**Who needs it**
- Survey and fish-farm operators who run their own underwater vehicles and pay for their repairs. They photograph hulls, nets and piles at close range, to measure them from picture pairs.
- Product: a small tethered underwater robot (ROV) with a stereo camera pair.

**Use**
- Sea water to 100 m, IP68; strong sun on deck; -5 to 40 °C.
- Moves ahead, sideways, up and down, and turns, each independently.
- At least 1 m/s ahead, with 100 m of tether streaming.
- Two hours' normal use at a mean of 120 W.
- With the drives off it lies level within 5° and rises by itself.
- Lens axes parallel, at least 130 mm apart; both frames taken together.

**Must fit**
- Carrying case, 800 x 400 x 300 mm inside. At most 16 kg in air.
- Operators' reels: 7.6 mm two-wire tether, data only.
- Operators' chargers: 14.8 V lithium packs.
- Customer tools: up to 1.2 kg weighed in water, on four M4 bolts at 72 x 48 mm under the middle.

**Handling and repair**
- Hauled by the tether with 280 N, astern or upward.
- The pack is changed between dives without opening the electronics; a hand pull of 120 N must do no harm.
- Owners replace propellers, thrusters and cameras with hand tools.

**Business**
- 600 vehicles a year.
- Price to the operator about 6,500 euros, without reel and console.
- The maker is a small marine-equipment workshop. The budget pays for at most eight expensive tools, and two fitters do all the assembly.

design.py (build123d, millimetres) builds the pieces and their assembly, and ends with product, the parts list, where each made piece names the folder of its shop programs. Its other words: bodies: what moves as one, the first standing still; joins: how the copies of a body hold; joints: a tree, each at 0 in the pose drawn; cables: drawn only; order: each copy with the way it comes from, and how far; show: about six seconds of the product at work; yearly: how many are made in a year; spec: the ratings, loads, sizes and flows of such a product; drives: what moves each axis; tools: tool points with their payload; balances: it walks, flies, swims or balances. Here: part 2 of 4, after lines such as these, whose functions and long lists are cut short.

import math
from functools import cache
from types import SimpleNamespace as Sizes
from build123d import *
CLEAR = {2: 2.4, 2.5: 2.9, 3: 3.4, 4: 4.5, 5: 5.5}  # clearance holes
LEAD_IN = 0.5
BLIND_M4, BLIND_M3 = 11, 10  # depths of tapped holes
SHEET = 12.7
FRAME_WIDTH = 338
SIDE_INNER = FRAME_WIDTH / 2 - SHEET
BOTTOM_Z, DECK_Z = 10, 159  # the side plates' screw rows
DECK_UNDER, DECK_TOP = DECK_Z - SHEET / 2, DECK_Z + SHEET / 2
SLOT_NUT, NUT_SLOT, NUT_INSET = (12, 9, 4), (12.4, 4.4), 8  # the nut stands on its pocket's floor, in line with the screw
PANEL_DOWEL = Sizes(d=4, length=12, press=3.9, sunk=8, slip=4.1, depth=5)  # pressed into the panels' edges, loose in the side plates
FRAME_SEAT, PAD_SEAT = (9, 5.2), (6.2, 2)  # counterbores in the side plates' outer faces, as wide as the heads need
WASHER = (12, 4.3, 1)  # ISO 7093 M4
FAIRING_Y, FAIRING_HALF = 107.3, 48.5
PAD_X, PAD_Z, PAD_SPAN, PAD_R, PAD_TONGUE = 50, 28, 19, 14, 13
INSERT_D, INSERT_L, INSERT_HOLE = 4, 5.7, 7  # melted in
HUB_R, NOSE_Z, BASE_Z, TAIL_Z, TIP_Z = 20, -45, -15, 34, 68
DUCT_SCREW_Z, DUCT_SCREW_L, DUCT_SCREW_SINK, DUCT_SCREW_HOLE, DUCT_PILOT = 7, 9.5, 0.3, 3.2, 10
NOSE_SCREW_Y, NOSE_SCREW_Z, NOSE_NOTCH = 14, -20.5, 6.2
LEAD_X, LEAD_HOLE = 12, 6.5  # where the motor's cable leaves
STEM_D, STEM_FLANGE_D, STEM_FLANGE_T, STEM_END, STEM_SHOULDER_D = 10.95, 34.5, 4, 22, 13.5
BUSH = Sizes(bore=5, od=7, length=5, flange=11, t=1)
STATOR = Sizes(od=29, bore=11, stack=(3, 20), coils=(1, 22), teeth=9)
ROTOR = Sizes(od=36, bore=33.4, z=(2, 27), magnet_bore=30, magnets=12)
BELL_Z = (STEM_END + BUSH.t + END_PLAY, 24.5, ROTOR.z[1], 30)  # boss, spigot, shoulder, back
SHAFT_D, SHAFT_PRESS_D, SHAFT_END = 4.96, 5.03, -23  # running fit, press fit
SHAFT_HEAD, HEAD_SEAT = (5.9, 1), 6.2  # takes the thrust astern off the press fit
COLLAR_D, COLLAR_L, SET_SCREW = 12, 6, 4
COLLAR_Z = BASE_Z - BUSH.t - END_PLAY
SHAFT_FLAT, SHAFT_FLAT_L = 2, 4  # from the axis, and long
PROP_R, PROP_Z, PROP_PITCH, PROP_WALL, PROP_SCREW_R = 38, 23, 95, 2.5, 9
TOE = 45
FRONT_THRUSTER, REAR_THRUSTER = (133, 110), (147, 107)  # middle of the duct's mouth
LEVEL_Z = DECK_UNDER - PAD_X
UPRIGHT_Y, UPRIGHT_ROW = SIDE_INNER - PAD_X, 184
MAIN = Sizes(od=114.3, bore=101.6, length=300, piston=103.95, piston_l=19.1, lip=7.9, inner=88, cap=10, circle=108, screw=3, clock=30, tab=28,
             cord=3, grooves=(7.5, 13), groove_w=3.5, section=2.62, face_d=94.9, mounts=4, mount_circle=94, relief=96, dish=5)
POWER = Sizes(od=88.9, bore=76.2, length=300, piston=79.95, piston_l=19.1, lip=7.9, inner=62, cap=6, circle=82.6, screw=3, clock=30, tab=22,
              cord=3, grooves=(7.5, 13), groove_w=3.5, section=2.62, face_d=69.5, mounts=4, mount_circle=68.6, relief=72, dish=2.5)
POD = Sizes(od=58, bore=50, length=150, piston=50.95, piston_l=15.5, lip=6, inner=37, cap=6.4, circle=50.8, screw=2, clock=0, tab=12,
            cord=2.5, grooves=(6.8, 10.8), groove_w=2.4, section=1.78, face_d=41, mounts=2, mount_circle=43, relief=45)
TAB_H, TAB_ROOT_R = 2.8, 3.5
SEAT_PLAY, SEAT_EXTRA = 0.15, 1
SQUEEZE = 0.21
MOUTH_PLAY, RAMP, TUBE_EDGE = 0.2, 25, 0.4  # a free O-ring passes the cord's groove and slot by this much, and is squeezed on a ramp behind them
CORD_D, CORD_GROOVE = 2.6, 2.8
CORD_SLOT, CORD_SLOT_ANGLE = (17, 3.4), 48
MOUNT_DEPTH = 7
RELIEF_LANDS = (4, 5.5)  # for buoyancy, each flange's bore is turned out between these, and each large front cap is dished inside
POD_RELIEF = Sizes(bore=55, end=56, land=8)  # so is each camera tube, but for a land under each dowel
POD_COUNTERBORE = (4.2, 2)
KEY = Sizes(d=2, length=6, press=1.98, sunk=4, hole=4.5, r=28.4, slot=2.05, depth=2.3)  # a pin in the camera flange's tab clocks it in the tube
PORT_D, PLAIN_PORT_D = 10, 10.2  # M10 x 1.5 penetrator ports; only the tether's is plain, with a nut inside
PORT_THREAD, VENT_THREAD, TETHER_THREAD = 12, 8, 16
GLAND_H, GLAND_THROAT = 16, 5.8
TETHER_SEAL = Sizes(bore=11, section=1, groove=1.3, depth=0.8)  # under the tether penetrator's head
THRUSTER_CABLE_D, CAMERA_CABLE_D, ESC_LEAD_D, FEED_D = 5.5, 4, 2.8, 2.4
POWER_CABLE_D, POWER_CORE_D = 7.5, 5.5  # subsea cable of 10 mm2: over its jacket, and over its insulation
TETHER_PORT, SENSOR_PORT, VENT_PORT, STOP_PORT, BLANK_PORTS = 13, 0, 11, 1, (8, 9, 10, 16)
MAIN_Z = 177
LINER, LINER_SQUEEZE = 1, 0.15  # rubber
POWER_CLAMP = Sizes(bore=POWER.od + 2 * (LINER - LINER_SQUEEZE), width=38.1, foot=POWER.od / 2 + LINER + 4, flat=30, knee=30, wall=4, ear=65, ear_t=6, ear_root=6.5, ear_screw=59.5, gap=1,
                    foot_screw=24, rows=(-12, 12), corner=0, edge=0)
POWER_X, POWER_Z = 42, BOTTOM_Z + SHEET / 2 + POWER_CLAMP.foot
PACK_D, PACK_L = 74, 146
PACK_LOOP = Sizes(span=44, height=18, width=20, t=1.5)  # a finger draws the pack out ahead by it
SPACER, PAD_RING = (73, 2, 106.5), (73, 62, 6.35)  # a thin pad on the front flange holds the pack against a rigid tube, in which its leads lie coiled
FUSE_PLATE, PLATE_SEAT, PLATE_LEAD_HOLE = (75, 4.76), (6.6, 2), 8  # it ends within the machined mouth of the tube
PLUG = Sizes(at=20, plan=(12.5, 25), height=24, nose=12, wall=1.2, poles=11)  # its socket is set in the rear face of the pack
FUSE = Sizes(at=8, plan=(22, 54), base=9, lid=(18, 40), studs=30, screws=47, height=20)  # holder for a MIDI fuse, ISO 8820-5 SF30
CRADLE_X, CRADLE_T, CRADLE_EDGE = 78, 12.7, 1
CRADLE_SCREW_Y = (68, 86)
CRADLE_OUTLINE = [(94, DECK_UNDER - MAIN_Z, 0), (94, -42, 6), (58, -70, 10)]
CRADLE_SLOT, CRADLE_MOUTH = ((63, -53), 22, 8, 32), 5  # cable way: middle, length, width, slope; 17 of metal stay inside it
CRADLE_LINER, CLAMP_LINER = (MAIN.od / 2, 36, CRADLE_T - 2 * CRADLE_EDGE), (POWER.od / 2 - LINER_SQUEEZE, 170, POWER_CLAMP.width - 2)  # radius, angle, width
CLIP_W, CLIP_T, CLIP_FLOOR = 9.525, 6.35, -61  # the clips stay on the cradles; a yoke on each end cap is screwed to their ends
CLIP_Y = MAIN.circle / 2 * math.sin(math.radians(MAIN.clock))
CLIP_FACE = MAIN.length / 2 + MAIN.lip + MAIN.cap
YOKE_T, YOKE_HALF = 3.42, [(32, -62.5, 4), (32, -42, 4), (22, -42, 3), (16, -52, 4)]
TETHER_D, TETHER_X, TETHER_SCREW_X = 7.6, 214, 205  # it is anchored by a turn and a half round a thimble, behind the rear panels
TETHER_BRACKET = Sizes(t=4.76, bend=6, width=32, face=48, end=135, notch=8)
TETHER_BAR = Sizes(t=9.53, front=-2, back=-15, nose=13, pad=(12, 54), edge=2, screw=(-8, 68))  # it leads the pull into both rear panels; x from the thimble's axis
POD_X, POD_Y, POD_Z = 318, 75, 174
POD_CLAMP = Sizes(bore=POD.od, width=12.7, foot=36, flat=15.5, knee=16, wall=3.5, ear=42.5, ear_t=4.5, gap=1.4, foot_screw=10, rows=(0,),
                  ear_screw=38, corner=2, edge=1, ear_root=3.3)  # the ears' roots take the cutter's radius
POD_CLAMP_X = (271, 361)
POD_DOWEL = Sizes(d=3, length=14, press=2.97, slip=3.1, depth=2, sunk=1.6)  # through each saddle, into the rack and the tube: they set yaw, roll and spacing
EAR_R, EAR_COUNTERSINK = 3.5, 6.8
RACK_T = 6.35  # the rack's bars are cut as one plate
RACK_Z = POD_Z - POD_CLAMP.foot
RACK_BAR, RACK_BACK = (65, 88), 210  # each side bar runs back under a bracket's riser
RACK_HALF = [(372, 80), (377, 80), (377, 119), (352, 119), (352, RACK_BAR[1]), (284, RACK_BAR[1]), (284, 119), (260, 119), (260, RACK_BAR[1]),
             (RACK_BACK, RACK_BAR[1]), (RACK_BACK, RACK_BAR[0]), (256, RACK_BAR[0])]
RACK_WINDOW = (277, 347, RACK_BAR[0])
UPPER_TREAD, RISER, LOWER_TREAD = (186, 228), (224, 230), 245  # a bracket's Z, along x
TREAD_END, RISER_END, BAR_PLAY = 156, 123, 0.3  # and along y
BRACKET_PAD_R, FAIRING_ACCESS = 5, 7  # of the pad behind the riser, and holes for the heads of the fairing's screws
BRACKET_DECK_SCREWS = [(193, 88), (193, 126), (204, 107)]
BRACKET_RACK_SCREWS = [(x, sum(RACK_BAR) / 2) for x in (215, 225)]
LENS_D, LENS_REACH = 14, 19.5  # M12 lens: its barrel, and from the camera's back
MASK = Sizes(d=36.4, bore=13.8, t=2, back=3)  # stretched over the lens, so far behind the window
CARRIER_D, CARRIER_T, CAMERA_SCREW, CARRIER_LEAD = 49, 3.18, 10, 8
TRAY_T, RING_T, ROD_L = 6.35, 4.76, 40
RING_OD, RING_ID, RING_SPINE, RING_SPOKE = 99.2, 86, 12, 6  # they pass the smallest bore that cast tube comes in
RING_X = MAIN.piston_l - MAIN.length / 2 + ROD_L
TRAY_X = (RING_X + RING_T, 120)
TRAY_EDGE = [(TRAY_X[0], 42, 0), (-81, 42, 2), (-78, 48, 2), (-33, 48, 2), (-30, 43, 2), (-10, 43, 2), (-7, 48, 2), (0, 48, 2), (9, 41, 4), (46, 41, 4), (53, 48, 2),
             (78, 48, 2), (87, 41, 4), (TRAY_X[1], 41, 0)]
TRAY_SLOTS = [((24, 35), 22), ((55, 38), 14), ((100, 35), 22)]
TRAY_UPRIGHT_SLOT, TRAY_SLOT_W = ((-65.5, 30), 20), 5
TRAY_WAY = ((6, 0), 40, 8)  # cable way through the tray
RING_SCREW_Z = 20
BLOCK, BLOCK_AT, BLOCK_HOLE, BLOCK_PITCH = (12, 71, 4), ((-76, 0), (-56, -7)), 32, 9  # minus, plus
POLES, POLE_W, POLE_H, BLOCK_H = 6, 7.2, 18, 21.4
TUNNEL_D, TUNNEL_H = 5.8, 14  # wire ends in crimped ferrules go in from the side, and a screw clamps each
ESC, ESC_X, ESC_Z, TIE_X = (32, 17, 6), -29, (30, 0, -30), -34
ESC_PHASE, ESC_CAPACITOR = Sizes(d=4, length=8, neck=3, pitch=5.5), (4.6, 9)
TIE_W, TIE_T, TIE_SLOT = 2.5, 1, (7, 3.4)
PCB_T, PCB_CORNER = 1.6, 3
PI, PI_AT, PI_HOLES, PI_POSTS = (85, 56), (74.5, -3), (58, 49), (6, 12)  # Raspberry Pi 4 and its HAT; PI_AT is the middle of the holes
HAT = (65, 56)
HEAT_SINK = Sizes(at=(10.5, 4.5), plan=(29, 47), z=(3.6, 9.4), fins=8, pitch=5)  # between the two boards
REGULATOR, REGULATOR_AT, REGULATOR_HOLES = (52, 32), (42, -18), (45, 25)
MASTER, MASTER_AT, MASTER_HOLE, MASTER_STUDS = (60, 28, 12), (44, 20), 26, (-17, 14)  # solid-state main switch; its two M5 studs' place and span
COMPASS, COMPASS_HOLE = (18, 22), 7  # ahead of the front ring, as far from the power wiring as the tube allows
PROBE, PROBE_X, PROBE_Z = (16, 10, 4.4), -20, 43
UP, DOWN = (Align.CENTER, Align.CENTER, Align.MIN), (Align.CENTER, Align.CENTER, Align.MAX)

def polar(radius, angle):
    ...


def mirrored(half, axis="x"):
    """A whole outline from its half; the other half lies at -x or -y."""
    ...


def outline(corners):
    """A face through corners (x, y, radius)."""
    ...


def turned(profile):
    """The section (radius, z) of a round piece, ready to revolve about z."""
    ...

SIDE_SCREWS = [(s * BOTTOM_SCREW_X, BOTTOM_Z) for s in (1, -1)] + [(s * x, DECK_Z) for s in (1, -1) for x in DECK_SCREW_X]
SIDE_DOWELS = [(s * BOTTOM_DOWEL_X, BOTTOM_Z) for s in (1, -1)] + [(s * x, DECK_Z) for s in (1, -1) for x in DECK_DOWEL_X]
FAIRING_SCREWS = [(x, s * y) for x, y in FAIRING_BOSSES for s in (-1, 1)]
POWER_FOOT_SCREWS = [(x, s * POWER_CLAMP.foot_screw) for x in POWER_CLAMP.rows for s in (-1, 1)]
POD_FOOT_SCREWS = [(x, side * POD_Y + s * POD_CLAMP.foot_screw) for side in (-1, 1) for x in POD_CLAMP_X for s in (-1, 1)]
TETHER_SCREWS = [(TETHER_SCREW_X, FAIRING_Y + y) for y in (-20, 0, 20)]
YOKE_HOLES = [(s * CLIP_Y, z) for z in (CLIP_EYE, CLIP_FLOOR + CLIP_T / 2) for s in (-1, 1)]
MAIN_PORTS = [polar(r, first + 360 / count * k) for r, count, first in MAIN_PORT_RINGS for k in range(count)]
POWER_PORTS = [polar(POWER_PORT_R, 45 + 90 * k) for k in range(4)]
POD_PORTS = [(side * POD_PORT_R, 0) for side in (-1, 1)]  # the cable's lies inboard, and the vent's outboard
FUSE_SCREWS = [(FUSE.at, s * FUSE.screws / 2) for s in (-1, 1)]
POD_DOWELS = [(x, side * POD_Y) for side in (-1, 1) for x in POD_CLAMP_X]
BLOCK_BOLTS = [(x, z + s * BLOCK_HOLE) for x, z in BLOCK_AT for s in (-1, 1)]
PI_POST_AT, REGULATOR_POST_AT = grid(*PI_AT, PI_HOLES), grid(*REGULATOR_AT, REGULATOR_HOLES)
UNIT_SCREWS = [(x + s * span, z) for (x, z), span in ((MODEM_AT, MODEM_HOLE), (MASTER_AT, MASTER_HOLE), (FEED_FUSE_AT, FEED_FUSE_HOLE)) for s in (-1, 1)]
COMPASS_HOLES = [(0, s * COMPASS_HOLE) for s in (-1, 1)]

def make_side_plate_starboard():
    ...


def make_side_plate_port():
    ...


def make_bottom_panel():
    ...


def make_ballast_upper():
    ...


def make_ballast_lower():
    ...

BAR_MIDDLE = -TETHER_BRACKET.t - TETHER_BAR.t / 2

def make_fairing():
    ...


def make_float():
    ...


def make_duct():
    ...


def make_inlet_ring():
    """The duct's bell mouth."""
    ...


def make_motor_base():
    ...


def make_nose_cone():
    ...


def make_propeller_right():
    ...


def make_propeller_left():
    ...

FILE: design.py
STEM_PROFILE = [(BUSH.od / 2 + 0.3, BASE_Z), (STEM_D / 2 - 0.4, BASE_Z), (STEM_D / 2, BASE_Z + 0.4), (STEM_D / 2, -STEM_FLANGE_T), (STEM_FLANGE_D / 2 - LEAD_IN, -STEM_FLANGE_T),
                (STEM_FLANGE_D / 2, LEAD_IN - STEM_FLANGE_T), (STEM_FLANGE_D / 2, 0), (STEM_SHOULDER_D / 2, 0), (STEM_SHOULDER_D / 2, STATOR.stack[0]), (STEM_D / 2, STATOR.stack[0]),
                (STEM_D / 2, STEM_END - 0.4), (STEM_D / 2 - 0.4, STEM_END), (BUSH.od / 2 + 0.3, STEM_END), (BUSH.od / 2, STEM_END - 0.3), (BUSH.od / 2, BASE_Z + 0.3)]


def make_bearing_tube():
    with BuildPart() as stem:
        revolve(turned(STEM_PROFILE), Axis.Z)
        with Locations((0, -NOSE_SCREW_Y), (0, NOSE_SCREW_Y)):
            Hole(3 / 2)  # M3
        with Locations((LEAD_X, 0)):
            Hole(LEAD_HOLE / 2)
    return stem.part


HEAD_Z = BELL_Z[3] - SHAFT_HEAD[1]
BELL_PROFILE = [(BUSH.bore / 2 + 0.3, BELL_Z[0]), (BUSH.flange / 2, BELL_Z[0]), (BUSH.flange / 2, BELL_Z[1]), (ROTOR.bore / 2 - 0.45, BELL_Z[1]), (ROTOR.bore / 2 - 0.03, BELL_Z[1] + 0.42),
                (ROTOR.bore / 2 - 0.03, BELL_Z[2]), (ROTOR.od / 2, BELL_Z[2]), (ROTOR.od / 2, BELL_Z[3] - LEAD_IN), (ROTOR.od / 2 - LEAD_IN, BELL_Z[3]), (HEAD_SEAT / 2, BELL_Z[3]),
                (HEAD_SEAT / 2, HEAD_Z), (BUSH.bore / 2, HEAD_Z), (BUSH.bore / 2, BELL_Z[0] + 0.3)]


def make_rotor_base():
    with BuildPart() as bell:
        revolve(turned(BELL_PROFILE), Axis.Z)
        with PolarLocations(PROP_SCREW_R, 4):
            Hole(3 / 2)  # M3: two take the propeller, two let water through the motor
    return bell.part


SHAFT_PROFILE = [(0, SHAFT_END), (SHAFT_D / 2 - 0.4, SHAFT_END), (SHAFT_D / 2, SHAFT_END + 0.4), (SHAFT_D / 2, BELL_Z[0]), (SHAFT_PRESS_D / 2, BELL_Z[0] + 0.3),
                 (SHAFT_PRESS_D / 2, HEAD_Z), (SHAFT_HEAD[0] / 2, HEAD_Z), (SHAFT_HEAD[0] / 2, BELL_Z[3] - 0.3), (SHAFT_HEAD[0] / 2 - 0.3, BELL_Z[3]), (0, BELL_Z[3])]


def make_rotor_shaft():
    with BuildPart() as shaft:
        revolve(turned(SHAFT_PROFILE), Axis.Z)
        with Locations((SHAFT_FLAT, 0, COLLAR_Z - COLLAR_L / 2)):
            Box(2, 6, SHAFT_FLAT_L, align=(Align.MIN, Align.CENTER, Align.CENTER), mode=Mode.SUBTRACT)  # flat for the collar's set screw
    return shaft.part


def make_shaft_collar():
    with BuildPart() as collar:
        Cylinder(COLLAR_D / 2, COLLAR_L)
        chamfer(collar.edges().filter_by(GeomType.CIRCLE), 0.3)
        Hole(BUSH.bore / 2)
        with Locations(Plane.YZ):
            Cylinder(3 / 2, COLLAR_D, align=UP, mode=Mode.SUBTRACT)  # M3
    return collar.part


def make_motor_stator():
    with BuildPart() as stator:
        with BuildSketch(Plane.XY.offset(STATOR.stack[0])):  # laminations: pole shoes, teeth and yoke
            Circle(STATOR.od / 2)
            Circle(STATOR.od / 2 - 1.2, mode=Mode.SUBTRACT)
            with PolarLocations(STATOR.od / 2, STATOR.teeth, 180 / STATOR.teeth):
                Rectangle(4, 1.6, mode=Mode.SUBTRACT)
            with PolarLocations(10.3, STATOR.teeth):
                Rectangle(7, 2.6)
            Circle(7.4)
        extrude(amount=STATOR.stack[1] - STATOR.stack[0])
        with BuildSketch(Plane.XY.offset(STATOR.coils[0])):  # potted coils
            with PolarLocations(10.4, STATOR.teeth):
                RectangleRounded(5, 5.2, 1)
        extrude(amount=STATOR.coils[1] - STATOR.coils[0])
        Hole(STATOR.bore / 2)
    return stator.part


def make_motor_rotor():
    with BuildPart() as rotor:
        with BuildSketch(Plane.XY.offset(STATOR.stack[0])):  # magnets
            Circle(ROTOR.od / 2 - 0.5)
            Circle(ROTOR.magnet_bore / 2, mode=Mode.SUBTRACT)
            with PolarLocations(ROTOR.bore / 2, ROTOR.magnets):
                Rectangle(6, 1.4, mode=Mode.SUBTRACT)
        extrude(amount=STATOR.stack[1] - STATOR.stack[0])
        revolve(turned([(d / 2, z) for d, z in ((ROTOR.bore, ROTOR.z[0]), (ROTOR.od, ROTOR.z[0]), (ROTOR.od, ROTOR.z[1]), (ROTOR.bore, ROTOR.z[1]))]), Axis.Z)
    return rotor.part


def make_bush():
    with BuildPart() as bush:
        Cylinder(BUSH.od / 2, BUSH.length - BUSH.t, align=DOWN)
        chamfer(bush.edges().sort_by(Axis.Z)[0], 0.3)
        Cylinder(BUSH.flange / 2, BUSH.t, align=UP)
        Hole(BUSH.bore / 2)
    return bush.part


# ---------------------------------------------------------------- Housings
def seat_r(h):
    return (h.piston + SEAT_PLAY) / 2


def gland(h):
    """The depth that leaves an O-ring its squeeze."""
    return round(h.section * (1 - SQUEEZE), 2)


def mouth_r(h):
    return seat_r(h) + round(h.section - gland(h) + MOUTH_PLAY, 2)


def tube_bore(h):
    """(radius, z) from the end inward: a wide mouth for the cord, a ramp to the O-rings' seat, and a ramp to the bore."""
    end, run = h.length / 2, 1 / math.tan(math.radians(RAMP))
    groove, floor = end - h.cord - CORD_GROOVE, end - h.piston_l - SEAT_EXTRA
    return [(mouth_r(h) + TUBE_EDGE, end), (mouth_r(h), end - 1), (mouth_r(h), groove), (seat_r(h), groove - run * (mouth_r(h) - seat_r(h))),
            (seat_r(h), floor), (h.bore / 2, floor - run * (seat_r(h) - h.bore / 2))]


def face_groove(h):
    middle = (h.face_d + h.section) / 2
    return middle - h.groove_w / 2, middle + h.groove_w / 2


def piston_grooves(h):
    """(from, to, floor radius): the locking cord, then the two radial seals."""
    return [(h.lip + h.cord, h.lip + h.cord + CORD_GROOVE, seat_r(h) - CORD_GROOVE / 2)] + [(h.lip + z, h.lip + z + h.groove_w, seat_r(h) - gland(h)) for z in h.grooves]


def flange_relief(h):
    """(from, to, radius)"""
    return RELIEF_LANDS[0], h.lip + h.piston_l - RELIEF_LANDS[1], h.relief / 2


def cap_screws(h):
    return [polar(h.circle / 2, h.clock + 60 * k) for k in range(6)]


def mount_holes(h):
    return [polar(h.mount_circle / 2, 90 + 360 / h.mounts * k) for k in range(h.mounts)]


def rim(h):
    """The outline of flanges and large caps: the tube's circle, with a tab to pry them off by."""
    with BuildSketch() as plan:
        Circle(h.od / 2 + TAB_H)
        add(outline(mirrored([(h.od / 2 - 10, h.tab / 2 + 8), (h.od / 2 + 5, h.tab / 2 - 3)], "y")), mode=Mode.INTERSECT)
        Circle(h.od / 2)
        fillet([v for v in plan.vertices() if abs(math.hypot(v.X, v.Y) - h.od / 2) < 0.01 and v.X > 0 and abs(v.Y) > 1], TAB_ROOT_R)
    return plan.sketch


def flange(h):
    """The cap lies on z = 0; the piston points up."""
    end, (low, high) = h.lip + h.piston_l, face_groove(h)
    with BuildPart() as part:
        extrude(rim(h), amount=h.lip)
        revolve(turned([(0, h.lip), (h.piston / 2, h.lip), (h.piston / 2, end - 1.2), (h.piston / 2 - 0.6, end), (0, end)]), Axis.Z)
        Hole(h.inner / 2)
        start, stop, radius = flange_relief(h)
        with Locations((0, 0, start)):
            Cylinder(radius, stop - start, align=UP, mode=Mode.SUBTRACT)
        for start, stop, floor in piston_grooves(h):
            revolve(turned([(floor, start), (h.od, start), (h.od, stop), (floor, stop)]), Axis.Z, mode=Mode.SUBTRACT)
        revolve(turned([(low, 0), (high, 0), (high, gland(h)), (low, gland(h))]), Axis.Z, mode=Mode.SUBTRACT)
        with Locations(*cap_screws(h)):
            Cylinder(h.screw / 2, cap_thread(h), align=UP, mode=Mode.SUBTRACT)
        for x, y in mount_holes(h):
            with Locations((x, y, end)):
                Cylinder(3 / 2, MOUNT_DEPTH, align=DOWN, mode=Mode.SUBTRACT)  # M3
        if h is POD:
            with Locations((KEY.r, 0, h.lip)):
                Cylinder(KEY.press / 2, KEY.hole, align=DOWN, mode=Mode.SUBTRACT)
    return part.part


def cap_thread(h):
    """Through the lip where the screw clears the piston, else blind."""
    return h.lip if h.circle - h.screw > h.piston else h.lip - 1.2


def cap_plan(h):
    return Face(Wire.make_circle(h.od / 2)) if h is POD else rim(h).face()


def cap(h, ports=(), plain=()):
    """It seals on z = 0, and its outside faces down."""
    with BuildPart() as part:
        extrude(cap_plan(h), amount=h.cap, dir=(0, 0, -1))
        chamfer(part.edges().group_by(Axis.Z)[0], LEAD_IN)
        with Locations(*[Plane((x, y, -h.cap), z_dir=(0, 0, -1)) for x, y in cap_screws(h)]):
            if h is POD:
                CounterBoreHole(CLEAR[h.screw] / 2, POD_COUNTERBORE[0] / 2, POD_COUNTERBORE[1])
            else:
                Hole(CLEAR[h.screw] / 2)
        for port in ports:
            with Locations(port):
                Hole((PLAIN_PORT_D if port in plain else PORT_D) / 2)
    return part.part


def front_cap(h):
    with BuildPart() as part:
        add(cap(h))
        Cylinder(h.inner / 2, h.dish, align=DOWN, mode=Mode.SUBTRACT)
    return part.part


def tube(h):
    """Each end is bored for the piston, with a groove for the locking cord and a slot to feed it through."""
    end, deep, bore = h.length / 2, seat_r(h) + CORD_GROOVE / 2, tube_bore(h)
    groove = [(mouth_r(h), end - h.cord), (deep, end - h.cord), (deep, end - h.cord - CORD_GROOVE)]
    half = [(h.od / 2, end - TUBE_EDGE), (h.od / 2 - TUBE_EDGE, end), *bore[:2], *groove, *bore[2:]]
    with BuildPart() as part:
        revolve(turned(mirrored(half, "y")), Axis.Z)
        with BuildSketch(Plane.YZ):
            with GridLocations(0, h.length - 2 * h.cord - CORD_GROOVE, 1, 2):
                SlotOverall(*CORD_SLOT)
        extrude(amount=h.od, mode=Mode.SUBTRACT)
    return part.part


def make_electronics_tube():
    return tube(MAIN)


def make_electronics_flange():
    return flange(MAIN)


def make_electronics_front_cap():
    return front_cap(MAIN)


def make_electronics_rear_cap():
    return cap(MAIN, MAIN_PORTS, [MAIN_PORTS[TETHER_PORT]])


def make_battery_tube():
    return tube(POWER)


def make_battery_flange():
    return flange(POWER)


def make_battery_front_cap():
    return front_cap(POWER)


def make_battery_rear_cap():
    return cap(POWER, POWER_PORTS)


POD_DOWEL_HOLES = [Plane((*polar(POD.od / 2, CORD_SLOT_ANGLE + 90), x - POD_X), z_dir=(*polar(1, CORD_SLOT_ANGLE + 90), 0)) for x in POD_CLAMP_X]
POD_RELIEF_STOPS = [-POD_RELIEF.end, *(x - POD_X + side * POD_RELIEF.land / 2 for x in POD_CLAMP_X for side in (-1, 1)), POD_RELIEF.end]


def make_camera_tube():
    with BuildPart() as part:
        add(tube(POD))
        for start, stop in zip(POD_RELIEF_STOPS[::2], POD_RELIEF_STOPS[1::2]):
            with Locations((0, 0, start)):
                Cylinder(POD_RELIEF.bore / 2, stop - start, align=UP, mode=Mode.SUBTRACT)
        with Locations(*[Rot(0, 0, CORD_SLOT_ANGLE) * Pos(KEY.r, 0, end * POD.length / 2) for end in (-1, 1)]):
            Box(10, KEY.slot, 2 * KEY.depth, mode=Mode.SUBTRACT)
        with Locations(*POD_DOWEL_HOLES):
            Cylinder(POD_DOWEL.slip / 2, POD_DOWEL.depth, align=DOWN, mode=Mode.SUBTRACT)
    return part.part


def make_camera_flange():
    return flange(POD)


def make_camera_window():
    return cap(POD)  # the sea presses it shut, so its screws take 0.05 N m only


def make_camera_rear_cap():
    return cap(POD, POD_PORTS)


def make_lens_mask():
    """It covers the camera's board, whose lamps would reflect in the window."""
    with BuildPart() as mask:
        Cylinder(MASK.d / 2, MASK.t, align=UP)
        Hole(MASK.bore / 2)
    return mask.part


def ring(bore, section):
    with BuildPart() as part:
        Torus((bore + section) / 2, section / 2)
    return part.part


def radial_seal(h):
    """As stretched into its groove, and squeezed alike from both sides."""
    return ring(2 * seat_r(h) - gland(h) - h.section, h.section)


def face_seal(h):
    return ring(h.face_d, h.section)


def locking_cord(h):
    return ring(2 * seat_r(h) - CORD_D, CORD_D)  # an open cord with a tail to pull it by, drawn as a closed ring


def make_battery_pad():
    with BuildPart() as pad:
        Cylinder(PAD_RING[0] / 2, PAD_RING[2])
        Hole(PAD_RING[1] / 2)
    return pad.part


def make_battery_spacer():
    across, wall, length = SPACER
    with BuildPart() as spacer:
        Cylinder(across / 2, length, align=UP)
        Hole(across / 2 - wall)
    return spacer.part


def open_slots(h, width):
    """They run outward from the holes of a flange's inner circle."""
    with BuildSketch() as slots:
        with PolarLocations(h.mount_circle / 2 + 3, h.mounts):
            SlotCenterToCenter(6, width)
    return slots.sketch


def make_fuse_plate():
    """It lies on the rear flange's end. The fuse and the spacer stand on its top, in which the screws' heads are sunk."""
    across, thickness = FUSE_PLATE
    with BuildPart() as plate:
        with BuildSketch():
            Circle(across / 2)
            add(open_slots(POWER, CLEAR[3]), mode=Mode.SUBTRACT)
        extrude(amount=thickness)
        extrude(Pos(0, 0, thickness) * open_slots(POWER, PLATE_SEAT[0]), amount=-PLATE_SEAT[1], mode=Mode.SUBTRACT)
        with Locations(*POWER_PORTS[1:3]):
            Hole(PLATE_LEAD_HOLE / 2)
        with Locations(*FUSE_SCREWS):
            Hole(3 / 2)  # M3
    return plate.part


# ---------------------------------------------------------------- Clamps, cradles and rack
def clamp_section(c):
    outer, root = c.bore / 2 + c.wall, c.gap / 2 + c.ear_t
    with BuildSketch() as section:
        Circle(outer)
        add(outline(mirrored([(math.sqrt(outer**2 - c.knee**2), c.knee), (c.flat, c.foot, c.corner)])))
        Rectangle(2 * c.ear, 2 * root)
        with Locations((0, c.gap / 2)):
            Rectangle(3 * c.ear, 2 * c.foot, align=(Align.CENTER, Align.MIN), mode=Mode.INTERSECT)
        fillet([v for v in section.vertices() if abs(v.Y - root) < 0.01 and abs(v.X) < c.ear - 1], c.ear_root)
        Circle(c.bore / 2, mode=Mode.SUBTRACT)
    return section.sketch


def clamp_half(c, clear):
    """The tube's axis is z and the foot faces +y. The ears on the sides named are clear, and the others tapped."""
    with BuildPart() as half:
        extrude(clamp_section(c), amount=c.width / 2, both=True)
        if c.edge:
            fillet(half.edges().filter_by(Plane.XY), c.edge)
        with BuildSketch(Plane.XZ):
            RectangleRounded(2 * c.ear, c.width, EAR_R)
        extrude(amount=-c.foot, mode=Mode.INTERSECT)
        for z in c.rows:
            with Locations(*[Plane((x, 0, z), z_dir=(0, 1, 0)) for x in (-c.foot_screw, c.foot_screw)]):
                Hole(4 / 2)  # M4
            for side in (-1, 1):
                with Locations(Plane((side * c.ear_screw, c.gap / 2 + c.ear_t, z), z_dir=(0, 1, 0))):
                    if side in clear and c is POD_CLAMP:
                        CounterSinkHole(CLEAR[3] / 2, EAR_COUNTERSINK / 2, c.ear_t + 1, 90)
                    else:
                        Hole((CLEAR[3] if side in clear else 3) / 2)
    return half.part


def make_camera_clamp():
    return clamp_half(POD_CLAMP, clear=(-1, 1))


def make_camera_saddle():
    with BuildPart() as saddle:
        add(clamp_half(POD_CLAMP, clear=()))
        with Locations(Plane.XZ):
            Hole(POD_DOWEL.press / 2)
    return saddle.part


def make_battery_clamp():
    return clamp_half(POWER_CLAMP, clear=(1,))  # two alike close on each other


def liner(radius, angle, width):
    """A rubber strip, lying round the tube toward +y."""
    with BuildPart() as strip:
        revolve(turned([(radius, -width / 2), (radius + LINER, -width / 2), (radius + LINER, width / 2), (radius, width / 2)]).rotate(Axis.Z, 90 - angle / 2), Axis.Z, angle)
    return strip.part


def make_clamp_liner():
    return liner(*CLAMP_LINER)


def make_cradle_liner():
    return liner(*CRADLE_LINER)


def make_cradle():
    """The housing's axis is z."""
    (x, y), length, width, slope = CRADLE_SLOT
    with BuildPart() as cradle:
        with BuildSketch() as plan:
            add(outline(mirrored(CRADLE_OUTLINE)))
            Circle(MAIN.od / 2 + LINER, mode=Mode.SUBTRACT)
            with Locations((0, POWER_Z - MAIN_Z)):
                Circle(POWER.od / 2 + 1.5, mode=Mode.SUBTRACT)
            for side in (-1, 1):
                with Locations((side * CLIP_Y, CLIP_FLOOR + 15)):  # ledge for a clip
                    RectangleRounded(CLIP_W + 7, 30, 3.3, mode=Mode.SUBTRACT)
                with Locations(Pos(side * x, y) * Rot(0, 0, side * slope)):  # cable way, and the mouth that a cable is pressed through
                    SlotOverall(length, width, mode=Mode.SUBTRACT)
                    Rectangle(CRADLE_MOUTH, length, align=(Align.CENTER, Align.MAX), mode=Mode.SUBTRACT)
                fillet(plan.vertices().sort_by_distance((Pos(side * x, y) * Rot(0, 0, side * slope) * Pos(0, -width + 2)).position)[:4], 1.5)
        extrude(amount=CRADLE_T / 2, both=True)
        fillet(cradle.edges().filter_by(Plane.XY), CRADLE_EDGE)  # so that no cable chafes
        with Locations(*[Plane((side * y, CRADLE_OUTLINE[0][1], 0), z_dir=(0, 1, 0)) for side in (-1, 1) for y in CRADLE_SCREW_Y]):
            Cylinder(4 / 2, BLIND_M4, align=DOWN, mode=Mode.SUBTRACT)
        with Locations(*[Plane((side * CLIP_Y, CLIP_FLOOR, 0), z_dir=(0, 1, 0)) for side in (-1, 1)]):
            Hole(4 / 2, 10)  # wide, to take up the tube's length
    return cradle.part


def make_housing_clip():
    """A bar from the cradle to the plane of the end cap's face; y is up from the housing's axis."""
    with BuildPart() as clip:
        with BuildSketch(Plane.YZ.offset(CLIP_FACE)):
            with Locations((CLIP_FLOOR + CLIP_T / 2, 0)):
                Rectangle(CLIP_T, CLIP_W)
        extrude(amount=CRADLE_X - CRADLE_T / 2 - CLIP_FACE)
        with Locations(Plane((CLIP_FACE, CLIP_FLOOR + CLIP_T / 2, 0), z_dir=(1, 0, 0))):
            Cylinder(3 / 2, BLIND_M3, align=DOWN, mode=Mode.SUBTRACT)
        with Locations(Plane((CRADLE_X, CLIP_FLOOR, 0), z_dir=(0, 1, 0))):
            Hole(3 / 2)  # M3
    return clip.part


def make_housing_yoke():
    """It stays under the two lowest screws of an end cap, about whose axis it is drawn."""
    with BuildPart() as yoke:
        extrude(outline(mirrored(YOKE_HALF)), amount=YOKE_T)
        with Locations(*YOKE_HOLES):
            Hole(CLEAR[3] / 2)
    return yoke.part


RACK_HOLES = POD_FOOT_SCREWS + [(x, side * y) for side in (-1, 1) for x, y in BRACKET_RACK_SCREWS]

def make_rack_plate():
    start, end, half = RACK_WINDOW
    with BuildPart() as rack:
        with BuildSketch():
            add(outline(mirrored(RACK_HALF, "y")))
            add(outline(mirrored([(start, half), (end, half)], "y")), mode=Mode.SUBTRACT)
        extrude(amount=-RACK_T)
        with Locations(*RACK_HOLES):
            Hole(CLEAR[4] / 2)
        with Locations(*POD_DOWELS):
            Hole(POD_DOWEL.slip / 2)
    return rack.part


BRACKET_TOP = [(UPPER_TREAD[0], RACK_BAR[0]), (RISER[1], RACK_BAR[0]), (RISER[1], RISER_END), (UPPER_TREAD[1], RISER_END), (UPPER_TREAD[1], TREAD_END), (UPPER_TREAD[0], TREAD_END)]
BRACKET_RISER = [(RACK_BACK, RACK_BAR[0]), (RISER[1], RACK_BAR[0]), (RISER[1], RISER_END), (RISER[0], RISER_END), (RISER[0], RACK_BAR[1], BRACKET_PAD_R), (RACK_BACK, RACK_BAR[1])]
BRACKET_TOE = [(RISER[0], RACK_BAR[1] + BAR_PLAY), (LOWER_TREAD, RACK_BAR[1] + BAR_PLAY), (LOWER_TREAD, RISER_END), (RISER[0], RISER_END)]
BRACKET_ACCESS = [(x, FAIRING_Y + y) for x, y in FAIRING_SCREWS if x > UPPER_TREAD[0]]
BRACKET_DROP = DECK_UNDER - RACK_Z


def rack_bracket(side):
    """A Z step, whose lower tread lies flush with the rack. Its top, z = 0, lies under a front panel."""
    with BuildPart() as bracket:
        extrude(outline(BRACKET_TOP), amount=-RACK_T)
        extrude(outline(BRACKET_RISER), amount=-BRACKET_DROP)
        extrude(Pos(0, 0, -BRACKET_DROP) * outline(BRACKET_TOE), amount=-RACK_T)
        with Locations(*BRACKET_DECK_SCREWS):
            Hole(4 / 2)  # M4
        with Locations(*BRACKET_ACCESS):
            Hole(FAIRING_ACCESS / 2)
        with Locations(*[(x, y, -BRACKET_DROP) for x, y in BRACKET_RACK_SCREWS]):
            Cylinder(4 / 2, BLIND_M4, align=UP, mode=Mode.SUBTRACT)
        if side < 0:
            mirror(about=Plane.XZ, mode=Mode.REPLACE)
    return bracket.part


def make_rack_bracket_port():
    return rack_bracket(1)


def make_rack_bracket_starboard():
    return rack_bracket(-1)


CARRIER_HOLES = [(CLEAR[3], mount_holes(POD)), (CLEAR[2], [(-CAMERA_SCREW, 0), (CAMERA_SCREW, 0)]), (CARRIER_LEAD, [(0, 0)])]


def make_camera_carrier():
    with BuildPart() as carrier:
        Cylinder(CARRIER_D / 2, CARRIER_T, align=UP)
        for d, places in CARRIER_HOLES:
            with Locations(*places):
                Hole(d / 2)
    return carrier.part


# ---------------------------------------------------------------- Electronics tray
def make_tray():
    (x, z), length, width = TRAY_WAY
    with BuildPart() as tray:
        with BuildSketch():
            add(outline(mirrored(TRAY_EDGE, "y")))
            for (sx, sz), long in TRAY_SLOTS:
                with Locations((sx, sz), (sx, -sz)):
                    SlotOverall(long, TRAY_SLOT_W, mode=Mode.SUBTRACT)
            with Locations(TRAY_UPRIGHT_SLOT[0]):
                SlotOverall(TRAY_UPRIGHT_SLOT[1], TRAY_SLOT_W, rotation=90, mode=Mode.SUBTRACT)
            with Locations((x, z)):
                SlotOverall(length, width, rotation=90, mode=Mode.SUBTRACT)
            with Locations(*[(TIE_X, z + side * (ESC[1] + TIE_SLOT[1]) / 2) for z in ESC_Z for side in (-1, 1)]):
                SlotOverall(*TIE_SLOT, mode=Mode.SUBTRACT)
        extrude(amount=TRAY_T / 2, both=True)
        for d, places in ((CLEAR[3], BLOCK_BOLTS), (2.5, PI_POST_AT + REGULATOR_POST_AT + UNIT_SCREWS)):
            with Locations(*places):
                Hole(d / 2)
        with Locations(*[Plane((end, side * RING_SCREW_Z, 0), z_dir=(way, 0, 0)) for end, way in zip(TRAY_X, (-1, 1)) for side in (-1, 1)]):
            Cylinder(3 / 2, BLIND_M3, align=DOWN, mode=Mode.SUBTRACT)
        with Locations(*[Plane((PROBE_X, side * PROBE_Z, 0), z_dir=(0, side, 0)) for side in (-1, 1)]):
            Cylinder(2.5 / 2, BLIND_M3, align=DOWN, mode=Mode.SUBTRACT)  # M2.5
    return tray.part


RING_HOLES = [(-RING_SCREW_Z, 0), (RING_SCREW_Z, 0)]


def make_tray_ring():
    """The tray stands on its spine, along x."""
    with BuildPart() as disc:
        Cylinder(RING_OD / 2, RING_T, align=UP)
        with BuildSketch() as windows:
            Circle(RING_ID / 2)
            Rectangle(RING_OD, RING_SPINE, mode=Mode.SUBTRACT)
            Rectangle(RING_SPOKE, RING_OD, mode=Mode.SUBTRACT)
            fillet(windows.vertices(), 4)
        extrude(amount=RING_T, mode=Mode.SUBTRACT)
        extrude(open_slots(MAIN, CLEAR[3]), amount=RING_T, mode=Mode.SUBTRACT)
        with Locations(*RING_HOLES):
            Hole(CLEAR[3] / 2)
        with Locations(*COMPASS_HOLES):
            Hole(2.5 / 2)  # M2.5
    return disc.part


def circuit_board(size, holes):
    with BuildPart() as board:
        with BuildSketch():
            RectangleRounded(*size, PCB_CORNER)
            with GridLocations(*holes, 2, 2):
                Circle(2.7 / 2, mode=Mode.SUBTRACT)
        extrude(amount=PCB_T)
    return board.part


def make_autopilot_board():
    return circuit_board(HAT, PI_HOLES)


def make_regulator_board():
    return circuit_board(REGULATOR, REGULATOR_HOLES)


# ---------------------------------------------------------------- Bought units
def make_computer():
    """Raspberry Pi 4 with its heat sink, about the middle of its holes, with the sockets toward -x."""
    back, sink = HAT[0] / 2 - PI[0], HEAT_SINK
    usb, usb_size, audio = [(back + 6, 1), (back + 6, 19)], (17, 13, 15.5), (-21, 21.5)
    with BuildPart() as computer:
        with BuildSketch():
            with Locations((back + PI[0] / 2, 0)):
                RectangleRounded(*PI, 3)
            with GridLocations(*PI_HOLES, 2, 2):
                Circle(2.7 / 2, mode=Mode.SUBTRACT)
        extrude(amount=PCB_T)
        for x, y, size in ((back + 7, -18, (20, 16, 13.5)), *((x, y, usb_size) for x, y in usb),  # Ethernet, USB
                           (3, -4, (15, 15, sink.z[0])), (-13, -4, (10, 14, 1.2)), (0, -24.5, (51, 5, 2.5)),  # processor, memory, GPIO
                           (21, 25, (9, 7.5, 3.2)), (6.5, 25, (7, 7.5, 3)), (-7, 25, (7, 7.5, 3)), (*audio, (7, 13, 6)),  # USB-C, HDMI, audio
                           (-12, 16.5, (3, 21, 5.5)), (-31, 17.5, (5, 5, 8))):  # camera socket, power header
            with Locations((x, y, PCB_T)):
                Box(*size, align=UP)
        with Locations(Plane((audio[0], PI[1] / 2, PCB_T + 3), z_dir=(0, 1, 0))):
            Cylinder(3, 2.5, align=UP)
            Cylinder(3.5 / 2, 12, mode=Mode.SUBTRACT)
        for x, y, size in ((21, 28.75, (8, 8, 2.2)), (6.5, 28.75, (6, 8, 2)), (-7, 28.75, (6, 8, 2))):  # the small sockets' mouths
            with Locations((x, y, PCB_T + 0.5)):
                Box(*size, align=UP, mode=Mode.SUBTRACT)
        for x, y in usb:
            with Locations((x - usb_size[0] / 2, y, PCB_T + 4)):  # the lower port is free
                Box(16, 12, 5, mode=Mode.SUBTRACT)
            with Locations((x - 3, y + usb_size[1] / 2, PCB_T + 4), (x - 3, y + usb_size[1] / 2, PCB_T + 11.5)):  # spring tabs, in the shell's side and top
                Box(6, 0.6, 2.4, mode=Mode.SUBTRACT)
            with Locations((x - 4, y - 3, PCB_T + usb_size[2]), (x - 4, y + 3, PCB_T + usb_size[2])):
                Box(5, 2, 0.6, mode=Mode.SUBTRACT)
        with Locations((*sink.at, PCB_T + sink.z[0])):
            Box(*sink.plan, sink.z[1] - sink.z[0], align=UP)
        with Locations((*sink.at, PCB_T + sink.z[1])):
            with GridLocations(0, sink.pitch, 1, sink.fins):
                Box(sink.plan[0], sink.pitch - 1.5, 4, align=DOWN, mode=Mode.SUBTRACT)
    return computer.part


def make_speed_controller():
    (long, wide, high), phase = ESC, ESC_PHASE
    with BuildPart() as esc:
        Box(*ESC, align=UP)
        fillet(esc.edges().filter_by(Axis.X), 1)
        with Locations((long / 2, 0, high)):  # the heat spreader ends short of the board, and stands off it
            Box(4, wide, 4, mode=Mode.SUBTRACT)
        with Locations((long / 2, -wide / 2, high - 1.6), (long / 2, wide / 2, high - 1.6)):
            Box(long, 1.6, 0.8, mode=Mode.SUBTRACT)
        with Locations(Plane((-long / 2, (wide + ESC_CAPACITOR[0]) / 2 - 0.3, high / 2), z_dir=(1, 0, 0))):
            Cylinder(ESC_CAPACITOR[0] / 2, ESC_CAPACITOR[1], align=UP)
        with Locations(*[Plane((long / 2, k * phase.pitch, high / 2), z_dir=(1, 0, 0)) for k in (-1, 0, 1)]):
            Cylinder(0.9, phase.neck, align=UP)
            with Locations((0, 0, phase.neck)):
                Cylinder(phase.d / 2, phase.length, align=UP)
            with Locations((0, 0, phase.neck + phase.length)):
                Cylinder(phase.d / 2 - 0.8, 3, align=DOWN, mode=Mode.SUBTRACT)
    return esc.part


def terminal_bar(pole):
    """Six poles on one brass bar, in a holder with a bolt at each end."""
    with BuildPart() as bar:
        Box(*BLOCK, align=UP)
        Box(BLOCK[0] - 3, (POLES - 1) * BLOCK_PITCH, TUNNEL_H - 4, align=UP)
        with GridLocations(0, BLOCK_PITCH, 1, POLES):
            add(pole)
            with Locations(Plane.YZ.shift_origin((0, 0, TUNNEL_H))):
                Cylinder(TUNNEL_D / 2, BLOCK[0], mode=Mode.SUBTRACT)
            Cylinder(2, POLE_H, align=UP)  # the clamping screw
        with Locations((0, -BLOCK_HOLE), (0, BLOCK_HOLE)):
            Hole(CLEAR[3] / 2)
    return bar.part


def make_minus_strip():
    """Open poles: a cage with a collar round each mouth and a slotted screw in a turret, between pointed barriers."""
    with BuildPart() as pole:
        Box(BLOCK[0] - 4, POLE_W, POLE_H, align=UP)
        chamfer(pole.edges().filter_by(Axis.X).group_by(Axis.Z)[-1], 1)
        with Locations(Plane.YZ.shift_origin((0, 0, TUNNEL_H))):
            Cylinder(POLE_W / 2 - 0.1, BLOCK[0])
        with Locations((0, 0, POLE_H)):
            Cylinder(2.5, 1.4, align=UP)
        with Locations((0, 0, BLOCK_H)):
            Cone(2.2, 1.6, BLOCK_H - POLE_H - 1.4, align=DOWN)
            Box(5, 0.8, 1, align=DOWN, mode=Mode.SUBTRACT)
    with BuildPart() as strip:
        add(terminal_bar(pole.part))
        with BuildPart(mode=Mode.PRIVATE) as barrier:
            extrude(Plane.XZ * outline(mirrored([(BLOCK[0] / 2, 0), (BLOCK[0] / 2, TUNNEL_H), (1, BLOCK_H, 0.5)])), amount=0.4, both=True)
        with GridLocations(0, BLOCK_PITCH, 1, POLES + 1):
            add(barrier.part)
    return strip.part


def make_plus_block():
    """Closed poles: each screw lies under a lid, which is hinged at its after end."""
    lid = BLOCK_H - POLE_H
    with BuildPart() as pole:
        Box(BLOCK[0], POLE_W, POLE_H, align=UP)
        chamfer(pole.edges().filter_by(Axis.Z), 0.5)
        with BuildSketch(Plane.YZ.offset(lid - BLOCK[0] / 2)):
            add(outline(mirrored([(POLE_W / 2 - 0.8, POLE_H), (POLE_W / 2 - 0.8, BLOCK_H - 0.8, 0.5), (POLE_W / 2 - 1.8, BLOCK_H, 0.5)])))
        extrude(amount=BLOCK[0] - lid)
        with Locations(Plane(((lid - BLOCK[0]) / 2 + 0.3, 0, POLE_H + lid / 2 - 0.2), z_dir=(0, 1, 0))):
            Cylinder(lid / 2, POLE_W / 2)
    return terminal_bar(pole.part)


def module(size, hole, d=CLEAR[2.5]):
    """A small electric unit with a screw lug at each end."""
    with BuildPart() as unit:
        Box(size[0], size[1], 3, align=UP)
        Box(2 * hole - 7, size[1], size[2], align=UP)
        fillet(unit.edges().group_by(Axis.Z)[-1], 1)
        with Locations((-hole, 0), (hole, 0)):
            Hole(d / 2)
    return unit.part


def terminal_stud(base, height):
    """An M5 stud, with the nut that holds its lug."""
    with BuildPart() as stud:
        with BuildSketch(Plane.XY.offset(base)):
            RegularPolygon(4, 6, major_radius=False, rotation=30)
        extrude(amount=6)
        Cylinder(5 / 2, height, align=UP)
    return stud.part


def make_master_switch():
    with BuildPart() as switch:
        add(module(MASTER, MASTER_HOLE))
        with Locations(*[(MASTER_STUDS[0], side * MASTER_STUDS[1] / 2) for side in (-1, 1)]):
            add(terminal_stud(MASTER[2], MASTER[2] + 8))
    return switch.part


def make_main_fuse():
    """A lid covers the fuse and its studs; the barrels of two angled lugs end in it."""
    with BuildPart() as fuse:
        with BuildSketch():
            RectangleRounded(*FUSE.plan, 6)
        extrude(amount=FUSE.base)
        Box(*FUSE.lid, FUSE.height, align=UP)
        fillet(fuse.edges().group_by(Axis.Z)[-1], 1)
        with GridLocations(0, FUSE.screws, 1, 2):
            Hole(CLEAR[3] / 2)
    return fuse.part


def make_compass():
    with BuildPart() as compass:
        Box(*COMPASS, PCB_T, align=UP)
        Box(3, 3, PCB_T + 1, align=UP)
        with Locations((COMPASS[0] / 2 - 3, 0)):
            Box(6, 8, PCB_T + 4, align=UP)  # socket
        with Locations(*COMPASS_HOLES):
            Hole(CLEAR[2.5] / 2)
    return compass.part


def make_probe():
    """A small board with a socket either side of its screw."""
    long, wide, high = PROBE
    with BuildPart() as probe:
        with BuildSketch():
            RectangleRounded(long, wide, 1)
        extrude(amount=PCB_T)
        Cylinder(2.6, high, align=UP)
        with GridLocations(long - 5.6, 0, 2, 1):
            Box(4.2, wide, high - 0.4, align=UP)
            with Locations((0, 0, high - 0.4)):
                Box(2, wide - 4, 0.5, align=DOWN, mode=Mode.SUBTRACT)
        Hole(CLEAR[2.5] / 2)
    return probe.part


def make_camera():
    """Its back lies on z = 0, and it looks down."""
    with BuildPart() as camera:
        Box(25, 24, 6, align=DOWN)
        Cylinder(8, 11, align=DOWN)
        Cylinder(LENS_D / 2, LENS_REACH, align=DOWN)
        chamfer(camera.edges().sort_by(Axis.Z)[0], 1)
        with Locations((-CAMERA_SCREW, 0), (CAMERA_SCREW, 0)):
            Cylinder(1, 5.5, align=DOWN, mode=Mode.SUBTRACT)  # M2
    return camera.part


def plug_plan(inset=0):
    return outline([(x, y, 3 - inset) for x, y in mirrored([(PLUG.plan[0] / 2 - inset, s * (PLUG.plan[1] / 2 - inset)) for s in (-1, 1)])])


def make_battery():
    """Its socket opens at z = 0, and its loop stands on the far end."""
    loop = PACK_LOOP
    with BuildPart() as pack:
        Cylinder(PACK_D / 2, PACK_L, align=UP)
        fillet(pack.edges().filter_by(GeomType.CIRCLE), 1)
        extrude(Pos(PLUG.at, 0) * plug_plan(PLUG.wall), amount=PLUG.nose + 0.5, mode=Mode.SUBTRACT)
        with BuildSketch(Plane.XZ):
            for inset, mode in ((0, Mode.ADD), (loop.t, Mode.SUBTRACT)):
                add(outline(mirrored([(loop.span / 2 - inset, PACK_L), (loop.span / 2 - inset, PACK_L + loop.height - inset, 14 - inset)])), mode=mode)
        extrude(amount=loop.width / 2, both=True)
    return pack.part


def make_battery_plug():
    """Its nose points up from z = 0, into the pack."""
    with BuildPart() as plug:
        extrude(plug_plan(PLUG.wall), amount=PLUG.nose)
        chamfer(plug.edges().group_by(Axis.Z)[-1], LEAD_IN)
        extrude(plug_plan(), amount=-PLUG.height)
    return plug.part


def bulkhead(height, bore=0, length=PORT_THREAD):
    """An M10 fitting: hexagon, head and thread. A thick cable's jacket ends in its head."""
    # It comes with an O-ring under the hexagon and a seal or potting round the cable, which aren't drawn
    with BuildPart() as fitting:
        with BuildSketch():
            RegularPolygon(7, 6, major_radius=False)
        extrude(amount=5)
        Cylinder(6.2, height, align=UP)
        chamfer(fitting.edges().sort_by(Axis.Z)[-1], 1)
        Cylinder(PORT_D / 2, length, align=DOWN)
        if bore:
            Hole(min(bore, GLAND_THROAT) / 2)
            Cylinder(bore / 2, height, align=UP, mode=Mode.SUBTRACT)
    return fitting.part


def make_tether_penetrator():
    s = TETHER_SEAL
    with BuildPart() as penetrator:
        add(bulkhead(GLAND_H, TETHER_D, TETHER_THREAD))
        with BuildSketch():
            Circle((s.bore + s.section + s.groove) / 2)
            Circle((s.bore + s.section - s.groove) / 2, mode=Mode.SUBTRACT)
        extrude(amount=s.depth, mode=Mode.SUBTRACT)
    return penetrator.part


def make_stop_switch():
    """Its knob is turned by hand; it is drawn as one with the body"""
    with BuildPart() as switch:
        add(bulkhead(GLAND_H - 2))
        with BuildSketch(Plane.XY.offset(GLAND_H - 2)):
            Circle(8)
            with PolarLocations(9, 8):
                Circle(2, mode=Mode.SUBTRACT)
        extrude(amount=10)
    return switch.part


def make_cable_tie():
    """Round two speed controllers, back to back on the tray."""
    with BuildPart() as tie:
        with BuildSketch():
            RectangleRounded(ESC[1] + 2 * TIE_T, TRAY_T + 2 * ESC[2] + 2 * TIE_T, 1 + TIE_T)
            RectangleRounded(ESC[1], TRAY_T + 2 * ESC[2], 1, mode=Mode.SUBTRACT)
        extrude(amount=TIE_W / 2, both=True)
        with Locations((0, TRAY_T / 2 + ESC[2] + 0.5)):
            Box(5, 3.1, 4.7, align=(Align.CENTER, Align.MIN, Align.CENTER))
    return tie.part


def standoff(d, length, across, stud=5):
    with BuildPart() as post:
        with BuildSketch():
            RegularPolygon(across / 2, 6, major_radius=False, rotation=30)
        extrude(amount=length)
        Cylinder(d / 2, stud, align=DOWN)
        with Locations((0, 0, length)):
            Cylinder(d / 2, min(length - 1, 7), align=DOWN, mode=Mode.SUBTRACT)
    return post.part


def screw(d, length, head, high, key, shape):
    """The head bears on z = 0, and the shank points down; a countersunk head lies below z = 0."""
    tip = [(d / 2, 0.12 * d - length), (0.38 * d, -length), (0, -length)]
    heads = {"cap": [(0, high), (head / 2 - 0.08 * d, high), (head / 2, high - 0.1 * d), (head / 2, 0), (d / 2, 0)],
             "button": [(0, high), (0.2 * head, high), (0.42 * head, 0.6 * high, 0.3 * head), (head / 2, 0.15 * high), (head / 2, 0), (d / 2, 0)],
             "sunk": [(0, 0), (head / 2, 0), (d / 2, (d - head) / 2)], "set": [(0, 0), (d / 2, 0)]}
    with BuildPart() as part:
        revolve(turned(heads[shape] + tip), Axis.Z)
        with BuildSketch(Plane.XY.offset(high)):
            RegularPolygon(key / 2, 6, major_radius=False)
        extrude(amount=-0.4 * d, mode=Mode.SUBTRACT)
    return part.part


def cap_screw(d, length):
    return screw(d, length, {2: 3.8, 2.5: 4.5, 3: 5.5, 5: 8.5}[d], d, {2: 1.5, 2.5: 2, 3: 2.5, 5: 4}[d], "cap")


def button_screw(d, length):
    return screw(d, length, 1.9 * d, 0.55 * d, {2.5: 1.5, 3: 2, 4: 2.5}[d], "button")


def nut(d, across, high):
    with BuildPart() as part:
        with BuildSketch():
            RegularPolygon(across / 2, 6, major_radius=False)
            Circle(d / 2, mode=Mode.SUBTRACT)
        extrude(amount=high)
    return part.part


def make_slot_nut():
    with BuildPart() as part:
        Box(*SLOT_NUT, align=UP)
        Hole(5 / 2)
    return part.part


def dowel(pin):
    with BuildPart() as part:
        Cylinder(pin.d / 2, pin.length, align=UP)
        chamfer(part.edges().filter_by(GeomType.CIRCLE), pin.d / 10)
    return part.part


def make_lock_nut():
    with BuildPart() as part:
        add(nut(3, 5.5, 2.4))
        revolve(turned([(1.5, 2.4), (2.6, 2.4), (2.2, 4), (1.5, 4)]), Axis.Z)  # nylon ring
    return part.part


def make_washer():
    with BuildPart() as washer:
        Cylinder(WASHER[0] / 2, WASHER[2], align=UP)
        Hole(WASHER[1] / 2)
    return washer.part


def make_insert():
    with BuildPart() as insert:
        Cylinder(INSERT_D / 2, INSERT_L, align=DOWN)  # its knurl lies in the plastic, and isn't drawn
        Hole(3 / 2)
    return insert.part


# ---------------------------------------------------------------- Places
def facing(origin, z_dir, x_dir=None):
    return Plane(origin=origin, x_dir=x_dir, z_dir=z_dir).location


TURNED_OVER = Rot(180, 0, 0)
SIDES = (-1, 1)  # starboard, port
THRUSTER_NAMES = ["front starboard", "front port", "rear starboard", "rear port", "upright starboard", "upright port"]
THRUSTERS = [facing((way * x, side * y, LEVEL_Z), (way * polar(1, TOE)[0], -side * polar(1, TOE)[1], 0), (0, 0, 1)) for way, (x, y) in ((1, FRONT_THRUSTER), (-1, REAR_THRUSTER)) for side in SIDES]
THRUSTERS += [facing((0, side * UPRIGHT_Y, UPRIGHT_ROW - PAD_Z), (0, 0, 1), (0, side, 0)) for side in SIDES]
RIGHT_HANDED, LEFT_HANDED = (0, 2, 4), (1, 3, 5)  # like hands on each side, so that their torques cancel in surge, sway and heave
FAIRINGS = [facing((0, side * FAIRING_Y, DECK_TOP), (0, 0, 1), (way, 0, 0)) for way in (1, -1) for side in SIDES]
FRAME_SCREWS = [facing((x, side * (FRAME_WIDTH / 2 - FRAME_SEAT[1]), z), (0, side, 0)) for side in SIDES for x, z in SIDE_SCREWS]
FRAME_NUTS = [facing((x, side * (SIDE_INNER - NUT_INSET + NUT_SLOT[1] / 2), z), (0, -side, 0), (1, 0, 0)) for side in SIDES for x, z in SIDE_SCREWS]
FRAME_DOWELS = [facing((x, side * (SIDE_INNER - PANEL_DOWEL.sunk), z), (0, side, 0)) for side in SIDES for x, z in SIDE_DOWELS]
ANCHOR_AT = Pos(-TETHER_X, 0, DECK_UNDER)
LEAD_CLAMP_AT = ANCHOR_AT * Pos(TETHER_BAR.front, 0, BAR_MIDDLE)
THIMBLE_AT = facing((-TETHER_X, TETHER_BRACKET.face, MAIN_Z), (0, -1, 0), (1, 0, 0))
CRADLES = [facing((way * CRADLE_X, 0, MAIN_Z), (1, 0, 0), (0, 1, 0)) for way in (1, -1)]
CLIPS = [Pos(0, side * CLIP_Y, MAIN_Z) * Rot(0, 0, turn) * Rot(90, 0, 0) for turn in (0, 180) for side in SIDES]
YOKES = [facing((way * CLIP_FACE, 0, MAIN_Z), (way, 0, 0), (0, way, 0)) for way in (1, -1)]
POWER_CLAMPS = [facing((0, 0, POWER_Z), (-1, 0, 0), (0, 1, 0)) * Rot(0, 0, turn) for turn in (0, 180)]  # lower, upper
POD_SADDLES = [facing((x, y, POD_Z), (-1, 0, 0), (0, 1, 0)) for x, y in POD_DOWELS]
POD_CLAMPS = [place * Rot(0, 0, 180) for place in POD_SADDLES]


def housing_ends(h, centre, tab):
    """The faces of a housing's front and rear flange, z pointing inward."""
    return [facing(Vector(centre) + Vector(way * (h.length / 2 + h.lip), 0, 0), (-way, 0, 0), tab) for way in (1, -1)]


MAIN_ENDS = housing_ends(MAIN, (0, 0, MAIN_Z), (0, 0, 1))
POWER_ENDS = housing_ends(POWER, (POWER_X, 0, POWER_Z), (0, 0, -1))
POD_ENDS = [end for side in SIDES for end in housing_ends(POD, (POD_X, side * POD_Y, POD_Z), (0, -1, 0))]


def radial_seals(h, ends):
    return [end * Pos(0, 0, h.lip + z + h.groove_w / 2) for end in ends for z in h.grooves]


def face_seals(h, ends):
    return [end * Pos(0, 0, gland(h) / 2) for end in ends]


def cords(h, ends):
    return [end * Pos(0, 0, h.lip + h.cord + CORD_GROOVE / 2) for end in ends]


def on_cap(h, end, spots, out=0):
    return [end * Pos(x, y, -h.cap - out) * TURNED_OVER for x, y in spots]


def on_tray(side, x, z, height=0):
    return facing((x, side * (TRAY_T / 2 + height), MAIN_Z + z), (0, side, 0), (1, 0, 0))


def ear_screws(c, halves, clear):
    return [half * facing((side * c.ear_screw, c.gap / 2 + c.ear_t, z), (0, 1, 0)) for half in halves for side in clear for z in c.rows]


MAIN_FITTINGS = on_cap(MAIN, MAIN_ENDS[1], MAIN_PORTS)
POWER_FITTINGS = on_cap(POWER, POWER_ENDS[1], POWER_PORTS)
POD_GLANDS, POD_VENTS = [[on_cap(POD, end, ports)[k] for k, end in enumerate(POD_ENDS[1::2])] for ports in (POD_PORTS, POD_PORTS[::-1])]
PLAIN_SCREWS, YOKE_SCREWS = [cap_screws(MAIN)[k] for k in (0, 1, 4, 5)], cap_screws(MAIN)[2:4]
FUSE_PLATE_AT = POWER_ENDS[1] * Pos(0, 0, POWER.lip + POWER.piston_l)
PLATE_TOP = FUSE_PLATE_AT * Pos(0, 0, FUSE_PLATE[1])
PACK_AT, SPACER_AT = [PLATE_TOP * Pos((POWER.bore - across) / 2, 0, z) for across, z in ((PACK_D, SPACER[2]), (SPACER[0], 0))]  # both lie on the tube's floor
FUSE_AT, PLUG_AT = PLATE_TOP * Pos(FUSE.at, 0), PACK_AT * Pos(PLUG.at, 0)
BATTERY_FEET = [Pos(x, y, BOTTOM_Z - SHEET / 2) * TURNED_OVER for x, y in POWER_FOOT_SCREWS]
BRACKET_HOLES = [Pos(x, side * y, DECK_TOP) for side in SIDES for x, y in BRACKET_DECK_SCREWS]
ANCHOR_HOLES = [Pos(-x, side * y, DECK_TOP) for side in SIDES for x, y in TETHER_SCREWS]
RINGS = [facing((x, 0, MAIN_Z), (1, 0, 0), (0, 0, 1)) for x in (RING_X, TRAY_X[1])]
CARRIERS = [end * Pos(0, 0, POD.lip + POD.piston_l) for end in POD_ENDS[::2]]
PI_H, HAT_H = PI_POSTS[0], PI_POSTS[0] + PCB_T + PI_POSTS[1]
PROBES = [facing((PROBE_X, 0, MAIN_Z + side * PROBE_Z), (0, 0, side), (1, 0, 0)) for side in (1, -1)]
COMPASS_AT = RINGS[1] * Pos(0, 0, RING_T + PI_POSTS[1])

if __name__ == "__main__":
    washer, ballast_upper, ballast_lower, yoke, panel_dowel, pod_dowel, key = make_washer(), make_ballast_upper(), make_ballast_lower(), make_housing_yoke(), dowel(PANEL_DOWEL), dowel(POD_DOWEL), dowel(KEY)
    fairing, foam, cradle, cradle_liner, clip = make_fairing(), make_float(), make_cradle(), make_cradle_liner(), make_housing_clip()
    duct, inlet, base, nose, right, left = make_duct(), make_inlet_ring(), make_motor_base(), make_nose_cone(), make_propeller_right(), make_propeller_left()
    stem, bell, shaft, collar, stator, rotor, bush = make_bearing_tube(), make_rotor_base(), make_rotor_shaft(), make_shaft_collar(), make_motor_stator(), make_motor_rotor(), make_bush()
    main_flange, power_flange, pod_flange = make_electronics_flange(), make_battery_flange(), make_camera_flange()
    pod_tube, window, pod_cap, carrier, camera, mask = make_camera_tube(), make_camera_window(), make_camera_rear_cap(), make_camera_carrier(), make_camera(), make_lens_mask()
    power_clamp, clamp_liner, pod_clamp, saddle = make_battery_clamp(), make_clamp_liner(), make_camera_clamp(), make_camera_saddle()
    tray_ring, esc, minus, plus, tie, probe, insert = make_tray_ring(), make_speed_controller(), make_minus_strip(), make_plus_block(), make_cable_tie(), make_probe(), make_insert()
    gland_55, gland_4, blank, vent = bulkhead(GLAND_H, THRUSTER_CABLE_D), bulkhead(GLAND_H, CAMERA_CABLE_D), bulkhead(6.5), bulkhead(10, length=VENT_THREAD)
    power_gland, button, socket = bulkhead(GLAND_H, POWER_CABLE_D), cache(button_screw), cache(cap_screw)
    duct_screw, ear_screw = screw(2.9, DUCT_SCREW_L, 5.5, 0, 1.8, "sunk"), screw(3, 10, 6.7, 0, 2, "sunk")
    fairing_screw, set_screw = screw(2.9, 19, 5.5, 2.4, 2, "button"), screw(3, SET_SCREW, 3, 0, 1.5, "set")
    nut_m5, nut_m3, rod, low_post, high_post = make_slot_nut(), make_lock_nut(), standoff(3, ROD_L, 5.5), standoff(2.5, PI_POSTS[0], 5), standoff(2.5, PI_POSTS[1], 5)
    assembly = Compound(children=[
        Pos(0, -SIDE_INNER - SHEET / 2, 0) * Rot(90, 0, 0) * make_side_plate_starboard(),  # Side plate starboard-1
        Pos(0, SIDE_INNER + SHEET / 2, 0) * Rot(90, 0, 0) * make_side_plate_port(),  # Side plate port-1
        Pos(0, 0, BOTTOM_Z) * make_bottom_panel(),  # Bottom panel-1
